**Background**

Dentists and dental technicians need to know how thick the wall of a crown or a wax pattern is before they grind, cast or fit it. They need a small hand-held thickness caliper gauge: two fine tips that close on the wall, and a scale that shows the gap. A maker of small dental instruments, who stamps, machines and grinds steel, will produce 20,000 a year.

**Goals**

- Measure walls from 0 to 10 mm, read directly to 0.1 mm and right within 0.1 mm.
- Neighbouring marks at least 0.35 mm apart, so that they can be read without a magnifier.
- Work with one hand. The tips press with 0.3 to 1.5 N whatever the user's grip, so that wax isn't marked.
- Measuring faces no more than 0.8 mm across, to enter a small crown.
- Room for 9 mm of wall behind the tips, at any gap in the range.
- A loose dust cover for the drawer.

**Constraints**

- No longer than 120 mm, to lie in an instrument tray, and no heavier than 30 g without its cover.
- Wiped with disinfectant and steamed at 134 °C, without its cover. It must come apart for cleaning with an ordinary hand tool.
- Opened fully about 100 times a working day for ten years.
- A finger may press with 50 N anywhere on the part that it moves, without lasting damage.
- The maker's laser can't mark stamped blanks. Assembly is by hand, and no gauge may need its thicknesses fitted individually.

**Design reasoning**

**What a tenth of a millimetre asks for**

A tenth at the tips has to show as at least 0.35 mm, so the movement must be magnified 3.5 times or more. A sliding caliper with a vernier could resolve a tenth, but the thumb would set its measuring force, and its long guide would collect wax. A rack and dial would magnify well, but adds small gears that have to survive steam. A lever with a long pointer does the job with one joint.

The jaw's length is boxed in. With a joint of 7 mm radius and 9 mm of wall, the tips must stay 16 mm from the pivot even when 10 mm apart, which needs a jaw of √(16² + 5²) = 16.8 mm. A 25 mm jaw would need marks at 87.5 mm; with 10 mm of plate beyond their inner ends, the gauge would be about 123 mm long, over the limit. I take 18 mm, with the marks starting at 77 mm. A tenth then shows as 0.1 × 77 / 18 = 0.43 mm.

**Press to open, let go to measure**

If the arms crossed like scissors, squeezing would close the tips and the hand would set the force. So each jaw lies on the side of its own arm, as on a clothes peg. Pressing the lever toward the handle parts the tips, and a spring alone closes them.

A coil spring at the pivot would be another piece and a trap for wax. Instead, the frame is one plate containing jaw, handle, scale and a leaf spring, freed from the handle by a 2 mm slot. The leaf is about 30 mm long and tapers from 1.1 to 0.5 mm. At 1.42 mm deep, a uniform leaf would give 3EI/L³ = 3.6 N/mm; the taper brings this down to about 2.1.

The leaf bears on the lever 5.2 mm from the pivot, so its travel is short. Its free shape stands 0.5 mm into the shut lever. It meets the lever's edge at about 40° to its own bending direction, so it bends 0.65 mm and pushes with 2.1 × 0.65 / cos 40° = 1.8 N. At the tips that is 1.8 × 5.2 / 18 = 0.5 N. Wide open, it has bent 3.05 mm and slid to about 3.1 mm from the pivot, which gives 2.1 × 3.05 × 3.1 / 18 = 1.1 N.

At that point the root bears 6.4 N × 30 mm / 0.286 mm³, or about 670 MPa. Annealed 304 would take a set. Both arms are therefore 420 stainless, hardened to 49 HRC, which yields at about 1,360 MPa. The lever meets the handle at 33°, where the tips are 10.2 mm apart, and this keeps the leaf from being bent further.

**Two arms in one plane**

The tips must meet, and the leaf must push on the lever's edge. Arms stacked one on the other would do neither without a bend. So both lie in one plane, and their eyes are thinned to 0.65 mm and lapped. The eyes don't touch each other. Two 14 mm discs guide the arms and cover the leaf's end, so that it can't slip off the lever sideways.

The arms turn on a 3.97 mm post, made in one piece with the rear disc. The post is 1.46 mm long and the arms are 1.42 mm thick. A screw clamps the front disc onto the post's end, so tightening it can't pinch the arms. A rivet would be cheaper to set, but the joint couldn't be opened for cleaning.

The 0.04 mm of end play lets a tip wander by 0.04 × 25 / 14 = 0.07 mm. At the largest play, 0.065 mm, the two tips stand up to 2 × 0.065 × 18 / 14 = 0.17 mm out of line, and most of their 0.6 mm faces still meet. Hardened strip can vary by about 0.1 mm, more than the whole play. Both arms are therefore ground on both faces after hardening, to ±0.01 mm, and the post is held to ±0.015. Any post then fits any pair of arms.

**A pointer that is thin to the eye and broad to the finger**

A flat lever 5 mm wide would hide about eleven marks. The strip is instead twisted a quarter turn between 28 and 54 mm from the pivot. The finger gets a 5 mm flat, and the eye sees the strip on edge, ground down to 0.3 mm at the end. A fork there straddles the scale with 0.39 mm of clearance on each face and keeps the pointer from being bent up or down. Even the shortest marks show about 0.4 mm beyond it.

The gap is a chord, 2 × 18 × sin(a/2), so 10 mm takes 32.3° and the 101 marks are spaced by that formula. The leaf always takes up the 0.03 mm play of the eyes the same way, and the whole scale is turned 0.12° to suit. A hook beyond zero guards the pointer but stays clear of it, so the tips meet first.

**Making 20,000 a year**

*Arms.* At this volume a blanking die pays. Both arms come from 1.52 mm strip. Webs under about 1.8 mm don't punch well, so the leaf and slim jaws are milled from wider blanks. The marks are coined in one stroke, 0.17 mm deep, since the laser can't mark blanks; 0.12 mm remains after grinding. The lever is twisted while soft, and its pivot hole is made afterwards. The fork is sawn. After hardening come grinding, tumbling and passivating.

*Discs.* Both are turned from 304 bar. The post's end and the rear disc's inner face are cut in one chucking, which holds the length between them.

*Bought part.* The screw is an ISO 2010 M2.5 × 5 in A2 stainless, with a slot for a small flat screwdriver.

*Cover.* Two 0.3 mm PVC films, one blue and one clear, are cut on a steel-rule die and welded along the sides and nose. The clear film stands out 1 mm at the mouth, to part them.

**Putting it together**

1. Lay the rear disc down, post up, and lay the frame over it.
2. Slide the lever's fork over the scale, hold the leaf aside, and lower the eye onto the post.
3. Add a trace of oil and the front disc, and tighten the screw.
4. Dress the tips as a pair until the pointer reads zero, then check with gauge blocks at 1, 5 and 10 mm.
5. Slide the caliper into its cover, jaws first.

**Check against the brief**

- Range and division: met; 10.2 mm of opening, marked in tenths.
- Accuracy of 0.1 mm: to be tested on gauge blocks. Both jaws 0.1 mm too long alone cost 0.06 mm at full range. The jaws, scale and pivot still need tolerances that together stay within 0.1 mm.
- Mark spacing: met, 0.43 mm at the closest, for 0.35.
- One hand: met. Tip force, for 0.3 to 1.5 N: by calculation 0.5 N shut and 1.1 N open. Friction may lower these to about 0.4 and 0.7 N, and the lever's 5 g, 30 mm out, by up to 0.05 × 30 / 18 = 0.08 N more. Shut, that leaves almost nothing for tolerances, so the leaf needs more preload.
- Measuring faces: met, 0.6 mm of 0.8.
- Room behind the tips: met; 11 mm shut and 10.3 mm at a 10 mm gap, for 9.
- Length: met, about 106 mm of 120.
- Mass: met, about 26 g of 30.
- Cleaning: met; a screwdriver opens the joint. Steam and disinfectant: not shown. Chlorine can pit hardened 420, so passivated arms must be tested at 134 °C and in the buyer's disinfectant.
- Ten years' duty: to be tested, over some 250,000 openings. The leaf's root works at half its yield, but the slot's round end may see nearly 800 MPa, which must first be set against the steel's fatigue strength. The soft post's wear in the hard eyes is to be worked out too.
- 50 N on the lever: to be tested. If one prong's end takes it all, a prong 0.2 mm thick at the end would bend: 1 mm in, 50 N·mm on 1.1 × 0.39 mm gives about 1,800 MPa. The ends are therefore 0.3 mm thick. The worst place is then 1.6 mm in, where 80 N·mm on 1.1 × 0.61 mm gives about 1,170 MPa, under the yield of 1,360, but the pointer hides 0.3 mm of each 0.43 mm division. At the pointer's end the load puts 1,800 N·mm on the half-turned strip, about 930 MPa, and 50 × 45 / 34 = 66 N on the pivot. The thin eyes are the doubt, at an estimated 730 MPa; they and the lever's slim jaw need a full sum before release.
- No fitting of thicknesses: met; the end play stays between 0.015 and 0.065 mm at worst.
- Dust cover: met. With only the caliper's own 106 mm inside the seam, the scale's rim would lie at the open mouth or just outside it. The blue film is therefore 118 mm long, which leaves about 116 mm inside the seam, for a little more PVC. The arms' 1.42 mm edges draw each side in by about 0.7 mm, and on sides that taper by 15.2° this holds the caliper back by up to 0.7 / sin 15.2° = 2.7 mm. The thickness of the joint takes about 1 mm more. The rim still lies about 6 mm inside.

There is no zero adjuster. The arms must stay together as a pair once their tips are dressed, yet nothing shows which belong together. This stays open: both need a pair number, which isn't in the model yet.

design.py (build123d, millimetres) builds the pieces and their assembly, and ends with product, the parts list, where each made piece names the folder of its shop programs. Its other words: bodies: what moves as one, the first standing still; joins: how the copies of a body hold; joints: a tree, each at 0 in the pose drawn; flexible: thin and springy; stops: copies that meet at the end of a range; followers: pushed along until they touch; order: each copy with the way it comes from, and how far; show: about six seconds of the product at work; stands: false if it is held, hung or bolted down; limbs: a latch, tab or flap that bends as part of its piece; yearly: how many are made in a year; spec: the ratings, loads, sizes and flows of such a product; turn: leaves its place by turning; tolerances: datums, sizes and fits that matter, by piece.

FILE: design.py
import math

from build123d import *


# Both arms have the pivot at their origin and their middle plane at z = 0, with x along the handle or the lever.
# Outlines are lists of corners: (x, y, radius).
STRIP = 1.52  # both arms are blanked from it
ARM_T = 1.42  # the frame, and the lever up to its twist, are ground on both faces when hard
RANGE = 10
JAW = 18  # pivot to the inner edges of the tips, which are what touches the work when the jaws are open
TIP = 0.6  # width and thickness of the measuring faces
JAW_TAPER = 4  # degrees on each face; the jaws' edges are only tumbled round
FRAME_TAPER_WAY, LEVER_TAPER_WAY = 80, -40  # each taper runs along its jaw: degrees from the radius through the tip
TAPER_REACH = 5  # half the width over which it is ground
TIP_ANGLE = 166  # from the handle
LEVER_ANGLE = -34  # from the handle, with the jaws shut
STROKE = 33  # until the lever meets the handle

# Lapped joint
PIVOT_D, RUNNING_PLAY = 4, 0.03  # both eyes turn on the rear disc's post
END_PLAY = 0.04  # the post is so much longer than the ground arms are thick
ARM_TOL, POST_TOL = 0.01, 0.015  # plus or minus, on the arms' thickness and the post's length
EYE_D, EYE_T, LAP_D, NECK_R = 5.6, 0.65, 6.2, 1  # the eyes clear each other, so that only the discs guide the arms

# Frame
HANDLE_IN, HANDLE_OUT = -2, 8.4
HEEL = (86.6, HANDLE_OUT, 10)
ARC_IN, ARC_OUT_R, CROOK_R = 76, 80, 2
HOOK = [(85, -12.3, 8), (72.6, -11.3, 3), (70.8, -5.35, 0.8)]  # along and across the shut lever
FRAME_JAW_IN = [(-14.4, 14.5, 5.5), (-6.4, 9.3, 4), (-0.4, 2.3, NECK_R)]
FRAME_JAW_OUT = [(-17.9, 8.7, 8), (-10.7, 14.5, 7), (-1, HANDLE_OUT, 20), HEEL]
TEETH, FIRST_TOOTH, TOOTH_PITCH, TOOTH_GAP, TOOTH_DEPTH = 24, 39, 1.45, 1.2, 0.4
TICK_IN, TICK_OUT = 77, {10: 82, 5: 80.5, 1: 79.5}  # outer ends of every tenth, every fifth and the other ticks
TICK_DEPTH, TICK_VEE = 0.12, 60  # the whole scale is coined in one stroke

# Leaf spring, a part of the frame
SLOT_END, SLOT_W = 33, 2  # the middle of the slot's round end
LEAF_W, LEAF_TIP_W = 1.1, 0.5  # narrowed and tapered, so that it bears about 650 MPa at the stop, half its yield
LEAF_BOW = 31  # where it leaves the line of the handle
LEAF_SEAT = 5.2  # where it bears on the lever, close to the eye for a short travel
PRELOAD = 0.5  # the free leaf stands so far into the lever: 0.5 N on the shut tips, 1.1 N wide open
LEAF_SWING = 5.9  # degrees about its root

# Lever
ARM_W, ARM_Y = 5, -4  # width, and middle line beside the pivot
ARM_IN, ARM_OUT = ARM_Y + ARM_W / 2, ARM_Y - ARM_W / 2
SEAT_R = 0.5  # the corner between eye and arm, into which the leaf's end runs
TWIST_FROM, TWIST_TO = 28, 54
LEVER_JAW_IN = [(-14.2, -10, 5), (-7.1, -6.7, 10), (-1.2, -2.4, 3)]
LEVER_JAW_OUT = [(-14.9, -11.8, 5.8), (-2, ARM_OUT, 28), (TWIST_FROM, ARM_OUT, 0)]
POINTER = 79  # pivot to the pointer's end
KNIFE_ANGLE, KNIFE_EDGE = 5.5, 0.3  # one prong's end bears a finger's 50 N
FORK_W = 4.4  # over the prongs' ends
FORK_ROOT, FORK_GAP = 74.8, 2.2  # the fork straddles the arc

# Discs and screw
DISC_D, DISC_FACE_D, DISC_T, DISC_RIM = 14, 11.4, 2, 1
SINK_D = 5
DISC_HOLE_D = 2.7
POST_CHAMFER = 0.15  # leads the eyes on
RELIEF_D, RELIEF_DEPTH = 7, 0.07  # sinks the radius at the post's foot, so that the frame lies flat
THREAD_D, THREAD_PITCH, SCREW_L = 2.5, 0.45, 5  # ISO 2010 M2.5 x 5
HEAD_D, HEAD_H, HEAD_DOME = 4.7, 1.5, 0.6
SCREW_SLOT_W, SCREW_SLOT_DEPTH, SCREW_SLOT_ANGLE = 0.6, 1, 12

# Pouch, flat and empty
FILM = 0.3
POUCH_L, POUCH_W, POUCH_TAPER, POUCH_NOSE_R, POUCH_CORNER_R = 118, 85.5, 15.2, 12, 0.5  # long enough to take in the scale's rim
POUCH_LIP = 1  # the clear film stands out at the mouth
SEAM_INSET, SEAM_W, SEAM_PITCH, SEAM_DASH, SEAM_DEPTH = 1.2, 1.5, 3.6, 3, 0.08  # the imprint of the weld, which the cut film lacks
POUCH_AT, POUCH_ANGLE = (4.4, -45.3), 53.2


def turned(x, y, angle):
    return tuple(Vector(x, y).rotate(Axis.Z, angle))[:2]


def swing(gap):
    """The lever's angle for a gap between the tips, which is a chord."""
    return 2 * math.degrees(math.asin(gap / 2 / JAW))


LEVER_TIP_ANGLE = TIP_ANGLE - LEVER_ANGLE
SLOT_IN, SLOT_OUT = HANDLE_IN + LEAF_W, HANDLE_IN + LEAF_W + SLOT_W
LEAF_TIP = turned(LEAF_SEAT, ARM_IN + LEAF_TIP_W / 2 - PRELOAD, LEVER_ANGLE)
# The leaf takes up the play of both eyes, always the same way, which moves the pointer toward the hook; the scale allows for it.
ZERO_ANGLE = LEVER_ANGLE + math.degrees(math.atan2(ARM_Y - RUNNING_PLAY, POINTER) - RUNNING_PLAY / JAW)
TICKS = [(ZERO_ANGLE + swing(k / 10), max(r for step, r in TICK_OUT.items() if k % step == 0)) for k in range(10 * RANGE + 1)]
TICK_ROOT = ARM_T / 2 - TICK_DEPTH
TICK_HALF = (STRIP / 2 - TICK_ROOT) * math.tan(math.radians(TICK_VEE / 2))  # as coined, before the face is ground
POST_D, POST_L = PIVOT_D - RUNNING_PLAY, ARM_T + END_PLAY
HEAD_RIM = HEAD_H - (HEAD_D - THREAD_D) / 2
FACE = POST_L / 2  # the discs' inner faces, from the arms' plane
SCREW_TOP = FACE + DISC_T - (SINK_D - HEAD_D) / 2 + HEAD_RIM  # the foot of the head's dome
MIDDLE = 2 * FILM + DISC_T + FACE  # height of the arms' plane: the rear disc lies on the pouch


def round_corners(sketch, corners):
    for x, y, radius in corners:
        fillet(sketch.vertices().sort_by_distance((x, y, 0))[0], radius)


def jaw_flanks(angle, *flanks):
    """The inner and the outer edge of a jaw, each from the measuring face backward."""
    tips = [turned(radius, 0, angle) for radius in (JAW, JAW + TIP)]
    with BuildLine():
        return [FilletPolyline(tip, *(c[:2] for c in corners), radius=[c[2] for c in corners[:-1]]) for tip, corners in zip(tips, flanks)]


def leaf_edges():
    """The outer flank, round end and inner flank of the free leaf."""
    lean = 2 * math.degrees(math.atan2(HANDLE_IN + LEAF_W / 2 - LEAF_TIP[1], LEAF_BOW - LEAF_TIP[0]))
    end = [Vector(LEAF_TIP) + turned(LEAF_TIP_W / 2, 0, lean + a) for a in (-90, 180, 90)]
    with BuildLine():
        outer = TangentArc((LEAF_BOW, HANDLE_IN), end[0], tangent=(-1, 0))
        return [outer, ThreePointArc(*end), ThreePointArc(end[2], outer @ 0.5 + (0, (LEAF_W + LEAF_TIP_W) / 2), (SLOT_END, SLOT_IN))]


def frame_outline():
    hook_y = HOOK[-1][1]
    hook = [(*turned(x, y, LEVER_ANGLE), r) for x, y, r in (*HOOK, (math.sqrt(ARC_IN**2 - hook_y**2), hook_y, NECK_R))]
    crook = (math.sqrt(ARC_IN**2 - HANDLE_IN**2), HANDLE_IN, CROOK_R)
    inner, outer = jaw_flanks(TIP_ANGLE, FRAME_JAW_IN, FRAME_JAW_OUT)
    leaf = leaf_edges()
    with BuildSketch() as outline:
        with BuildLine():
            add([inner, outer, *leaf])
            Line(inner @ 0, outer @ 0)
            RadiusArc(HEEL[:2], hook[0][:2], ARC_OUT_R)
            Polyline(*(c[:2] for c in hook))
            RadiusArc(hook[-1][:2], crook[:2], -ARC_IN)
            Line(crook[:2], (LEAF_BOW, HANDLE_IN))
            TangentArc((SLOT_END, SLOT_IN), (SLOT_END, SLOT_OUT), tangent=leaf[2] % 1)
            Polyline((SLOT_END, SLOT_OUT), (0, SLOT_OUT), inner @ 1)
        make_face()
        Circle(EYE_D / 2)
        round_corners(outline, [HEEL, *hook, crook, (EYE_D / 2, SLOT_OUT, NECK_R), FRAME_JAW_IN[-1]])
        with Locations([(FIRST_TOOTH + k * TOOTH_PITCH, HANDLE_OUT) for k in range(TEETH)]):
            Polygon((-TOOTH_GAP / 2, 0), (0, -TOOTH_DEPTH), (TOOTH_GAP / 2, 0), align=None, mode=Mode.SUBTRACT)
    return outline.sketch


def arm_outline():
    """The lever from its jaw to the twist."""
    inner, outer = jaw_flanks(LEVER_TIP_ANGLE, LEVER_JAW_IN, LEVER_JAW_OUT)
    with BuildSketch() as outline:
        with BuildLine():
            add([inner, outer])
            Line(inner @ 0, outer @ 0)
            Polyline(outer @ 1, (TWIST_FROM, ARM_IN), (0, ARM_IN), inner @ 1)
        make_face()
        Circle(EYE_D / 2)
        round_corners(outline, [(EYE_D / 2, ARM_IN, SEAT_R), LEVER_JAW_IN[-1]])
    return outline.sketch


def pointer_outline():
    """The lever beyond the twist, about its middle line, before the fork is sawn."""
    with BuildSketch() as outline:
        Polygon((TWIST_TO, -ARM_W / 2), (POINTER, -FORK_W / 2), (POINTER, FORK_W / 2), (TWIST_TO, ARM_W / 2), align=None)
    return outline.sketch


def twist_planes(steps=8):
    """Sections of the quarter turn, which sets in and runs out gently."""
    return [Plane((TWIST_FROM + k / steps * (TWIST_TO - TWIST_FROM), ARM_Y, 0),
                  Vector(0, 1, 0).rotate(Axis.X, 45 * (math.cos(math.pi * k / steps) - 1)), (1, 0, 0)) for k in range(steps + 1)]


def bevels(plane, land, angle, reach=8):
    """Two wedges that thin the strip toward the plane's +x, to a land at its origin."""
    rise = reach * math.tan(math.radians(angle))
    with BuildSketch() as wedges:
        Polygon((-reach, land / 2 + rise), (reach, land / 2 - rise), (reach, STRIP), (-reach, STRIP), align=None)
        mirror(about=Plane.XZ)
    return plane * wedges.sketch


def jaw_bevels(angle, way):
    return bevels(Plane(turned(JAW, 0, angle), turned(1, 0, angle + way), turned(0, -1, angle + way)), TIP, JAW_TAPER)


def tick(angle, end):
    with BuildPart() as groove:
        with BuildSketch(Plane.YZ.offset(TICK_IN)):
            Polygon((0, TICK_ROOT), (TICK_HALF, STRIP / 2), (-TICK_HALF, STRIP / 2), align=None)
        extrude(amount=end - TICK_IN)
    return Rot(0, 0, angle) * groove.part


def make_frame():
    with BuildPart() as frame:
        extrude(frame_outline(), ARM_T / 2, both=True)
        extrude(jaw_bevels(TIP_ANGLE, FRAME_TAPER_WAY), TAPER_REACH, both=True, mode=Mode.SUBTRACT)
        with Locations((0, 0, ARM_T / 2)):
            CounterBoreHole(PIVOT_D / 2, LAP_D / 2, ARM_T - EYE_T)
        add([tick(angle, end) for angle, end in TICKS], mode=Mode.SUBTRACT)
    return frame.part


def make_lever():
    root, *twist = twist_planes()
    with BuildPart() as lever:
        extrude(arm_outline(), ARM_T / 2, both=True)
        with BuildSketch(root):  # the ground faces run out into the twist
            Rectangle(ARM_W, ARM_T)
        with BuildSketch(*twist):
            Rectangle(ARM_W, STRIP)
        loft()
        extrude(Plane.XZ.offset(-ARM_Y) * pointer_outline(), STRIP / 2, both=True)
        with Locations((FORK_ROOT, ARM_Y)):
            Box(POINTER, ARM_W, FORK_GAP, align=(Align.MIN, Align.CENTER, Align.CENTER), mode=Mode.SUBTRACT)
        extrude(jaw_bevels(LEVER_TIP_ANGLE, LEVER_TAPER_WAY), TAPER_REACH, both=True, mode=Mode.SUBTRACT)
        extrude(bevels(Plane((POINTER, ARM_Y, 0)), KNIFE_EDGE, KNIFE_ANGLE), ARM_W, both=True, mode=Mode.SUBTRACT)
        with Locations(Location((0, 0, -ARM_T / 2), (180, 0, 0))):
            CounterBoreHole(PIVOT_D / 2, LAP_D / 2, ARM_T - EYE_T)
    return lever.part


def disc():
    with BuildPart() as body:
        with BuildSketch(Plane.XZ):
            Polygon((0, 0), (DISC_D / 2, 0), (DISC_D / 2, DISC_RIM), (DISC_FACE_D / 2, DISC_T), (0, DISC_T), align=None)
        revolve()
    return body.part


def make_front_disc():
    with BuildPart() as front:
        add(disc())
        with Locations((0, 0, DISC_T)):
            CounterSinkHole(DISC_HOLE_D / 2, SINK_D / 2, counter_sink_angle=90)
    return front.part


def make_rear_disc():  # the screw's nut; the front disc is screwed tight onto its post, which fixes the end play
    with BuildPart() as rear:
        add(disc())
        with BuildSketch(Plane.XZ):
            Polygon((POST_D / 2, 0), (RELIEF_D / 2, 0), (POST_D / 2, RELIEF_DEPTH), align=None)
        revolve(mode=Mode.SUBTRACT)
        with BuildSketch():
            Circle(POST_D / 2)
        extrude(amount=-POST_L)
        chamfer(rear.edges().sort_by(Axis.Z)[0], POST_CHAMFER)
        Hole(THREAD_D / 2)
    return rear.part


def make_pivot_screw():
    """Slotted raised countersunk head; z = 0 is the foot of its dome."""
    with BuildPart() as screw:
        with BuildSketch(Plane.XZ):
            with BuildLine():
                Polyline((0, HEAD_DOME), (0, -SCREW_L), (THREAD_D / 2, -SCREW_L), (THREAD_D / 2, -HEAD_H), (HEAD_D / 2, -HEAD_RIM), (HEAD_D / 2, 0))
                TangentArc((0, HEAD_DOME), (HEAD_D / 2, 0), tangent=(1, 0))
            make_face()
        revolve()
        with Locations((0, 0, HEAD_DOME)):
            Box(2 * HEAD_D, SCREW_SLOT_W, 2 * SCREW_SLOT_DEPTH, mode=Mode.SUBTRACT)
    return screw.part


def pouch_outline(lip=0):
    """The mouth is at x = -lip."""
    half = [(x, POUCH_W / 2 - x * math.tan(math.radians(POUCH_TAPER))) for x in (-lip, POUCH_L)]
    with BuildSketch() as outline:
        Polygon(*((x, -y) for x, y in half), *half[::-1], align=None)
        fillet(outline.vertices().group_by(Axis.X)[-1], POUCH_NOSE_R)
        fillet(outline.vertices().group_by(Axis.X)[0], POUCH_CORNER_R)
    return outline.sketch


def make_clear_film():
    with BuildPart() as film:
        extrude(pouch_outline(POUCH_LIP), FILM)
    return film.part


def seam_dashes():
    """Places along both sides and round the nose."""
    seam = Wire(offset(pouch_outline(), -SEAM_INSET).edges().sort_by(Axis.X)[1:])
    count = int(seam.length / SEAM_PITCH)
    return [Plane(seam @ t, seam % t, (0, 0, 1)) for t in ((k + 0.5) / count for k in range(count))]


def make_blue_film():
    dashes = seam_dashes()
    with BuildPart() as film:
        extrude(pouch_outline(), FILM)
        with BuildSketch(Plane.XY.offset(FILM)):
            with Locations(dashes):
                Rectangle(SEAM_DASH, SEAM_W)
        extrude(amount=-SEAM_DEPTH, mode=Mode.SUBTRACT)
    return film.part


if __name__ == "__main__":
    assembly = Compound(children=[
        Location((0, 0, MIDDLE), -90) * make_frame(),  # Frame-1
        Location((0, 0, MIDDLE), LEVER_ANGLE - 90) * make_lever(),  # Lever-1
        Location((0, 0, MIDDLE + FACE)) * make_front_disc(),  # Front disc-1
        Location((0, 0, MIDDLE - FACE), (180, 0, 0)) * make_rear_disc(),  # Rear disc-1
        Location((0, 0, MIDDLE + SCREW_TOP), SCREW_SLOT_ANGLE) * make_pivot_screw(),  # Pivot screw-1
        Location((*POUCH_AT, 0), POUCH_ANGLE) * make_clear_film(),  # Pouch clear film-1
        Location((*POUCH_AT, FILM), POUCH_ANGLE) * make_blue_film(),  # Pouch blue film-1
    ])

product = {
    "name": "Dental crown caliper, 0 to 10 mm, with its pouch",
    "yearly": 20000,
    "pieces": {
        "Frame": {"folder": "frame", "material": "stainless steel 420", "finish": "stainless steel"},
        "Lever": {"folder": "lever", "material": "stainless steel 420", "finish": "stainless steel"},
        "Front disc": {"folder": "front_disc", "material": "stainless steel 304", "finish": "stainless steel"},
        "Rear disc": {"folder": "rear_disc", "material": "stainless steel 304", "finish": "stainless steel", "threads": [
            {"male": False, "d": THREAD_D, "pitch": THREAD_PITCH, "from": [0, 0, -POST_L], "to": [0, 0, DISC_T]}]},
        "Pivot screw": {"bought": "ISO 2010 M2.5x5 A2 slotted raised countersunk screw", "material": "stainless steel 304", "finish": "stainless steel",
                        "threads": [{"male": True, "d": THREAD_D, "pitch": THREAD_PITCH, "from": [0, 0, -HEAD_H], "to": [0, 0, -SCREW_L]}]},
        "Pouch clear film": {"folder": "clear_film", "material": "PVC", "finish": "clear", "flexible": True},
        "Pouch blue film": {"folder": "blue_film", "material": "PVC", "finish": "#0f6fd6 plastic", "flexible": True},
    },
    "tolerances": {
        "Frame": {"datums": [[DISC_D / 3, HANDLE_OUT / 2, -ARM_T / 2], [0, 0, (EYE_T - ARM_T) / 2]],
                  "features": [{"at": [DISC_D / 3, HANDLE_OUT / 2, ARM_T / 2], "place": ARM_TOL}]},
        "Lever": {"datums": [[DISC_D / 3, ARM_Y, ARM_T / 2], [0, 0, (ARM_T - EYE_T) / 2]],
                  "features": [{"at": [DISC_D / 3, ARM_Y, -ARM_T / 2], "place": ARM_TOL}]},
        "Rear disc": {"datums": [[(POST_D + THREAD_D) / 4, 0, -POST_L], [POST_D / 2, 0, -POST_L / 2]],
                      "features": [{"at": [DISC_D / 3, 0, 0], "place": POST_TOL}]},
    },
    "bodies": {"frame": ["Frame-1"], "lever": ["Lever-1"]},
    "joins": [["Pouch blue film-1", "Pouch clear film-1", "weld"]],  # only a seam along both sides and the nose; the mouth is open
    "joints": [{"name": "open", "type": "hinge", "on": "frame", "moves": "lever", "at": [0, 0, MIDDLE], "axis": [0, 0, 1], "range": [0, STROKE]}],
    "limbs": [{"name": "leaf", "of": "Frame-1", "box": [[EYE_D / 2 + 0.1, -DISC_D / 2, -STRIP], [SLOT_END, SLOT_IN + SLOT_W / 4, STRIP]],
               "at": [HANDLE_IN + LEAF_W / 2, -SLOT_END, MIDDLE], "axis": [0, 0, -1], "range": [0, LEAF_SWING]}],
    "followers": [{"joint": "leaf", "between": ["leaf", "Lever-1"], "toward": -1}],
    "stops": [{"joint": "open", "at": 0, "between": ["Lever-1", "Frame-1"]},  # tip on tip
              {"joint": "open", "at": STROKE, "between": ["Lever-1", "Frame-1"]}],  # lever on handle
    "order": [
        {"put": ["Pouch clear film-1"]},
        {"put": ["Pouch blue film-1"], "from": [0, 0, 1], "travel": 10},
        {"group": "caliper", "steps": [
            {"put": ["Rear disc-1"]},
            {"put": ["Frame-1"], "from": [0, 0, 1], "travel": 10},
            # The fork is slid over the arc, and the eye swung down onto the post; the leaf is held aside meanwhile
            {"put": ["Lever-1"], "path": [[*turned(-5, 0, LEVER_ANGLE - 90), 0.2], [0, 0, 10]],
             "turn": {"at": [*turned(ARC_IN, ARM_Y, LEVER_ANGLE - 90), MIDDLE], "axis": [*turned(1, 0, LEVER_ANGLE), 0], "angle": 1.5}},
            {"put": ["Front disc-1"], "from": [0, 0, 1], "travel": 10},
            # With the screw tight, the tips are dressed as a pair until the pointer stands on zero
            {"put": ["Pivot screw-1"], "from": [0, 0, 1], "travel": 10}]},
        {"put": ["@caliper"], "from": [0, 0, 1], "travel": 20},  # for sale it is slid into the pouch
    ],
    "show": [{"move": {"open": swing(gap)}, "seconds": 1.5} for gap in (RANGE, 1.5, 5, 0)],
    "stands": False,
    "spec": {"loads": [{"joint": "open", "newtons": 50}]},  # a finger's full force against the stop; measuring takes under 1 N
}
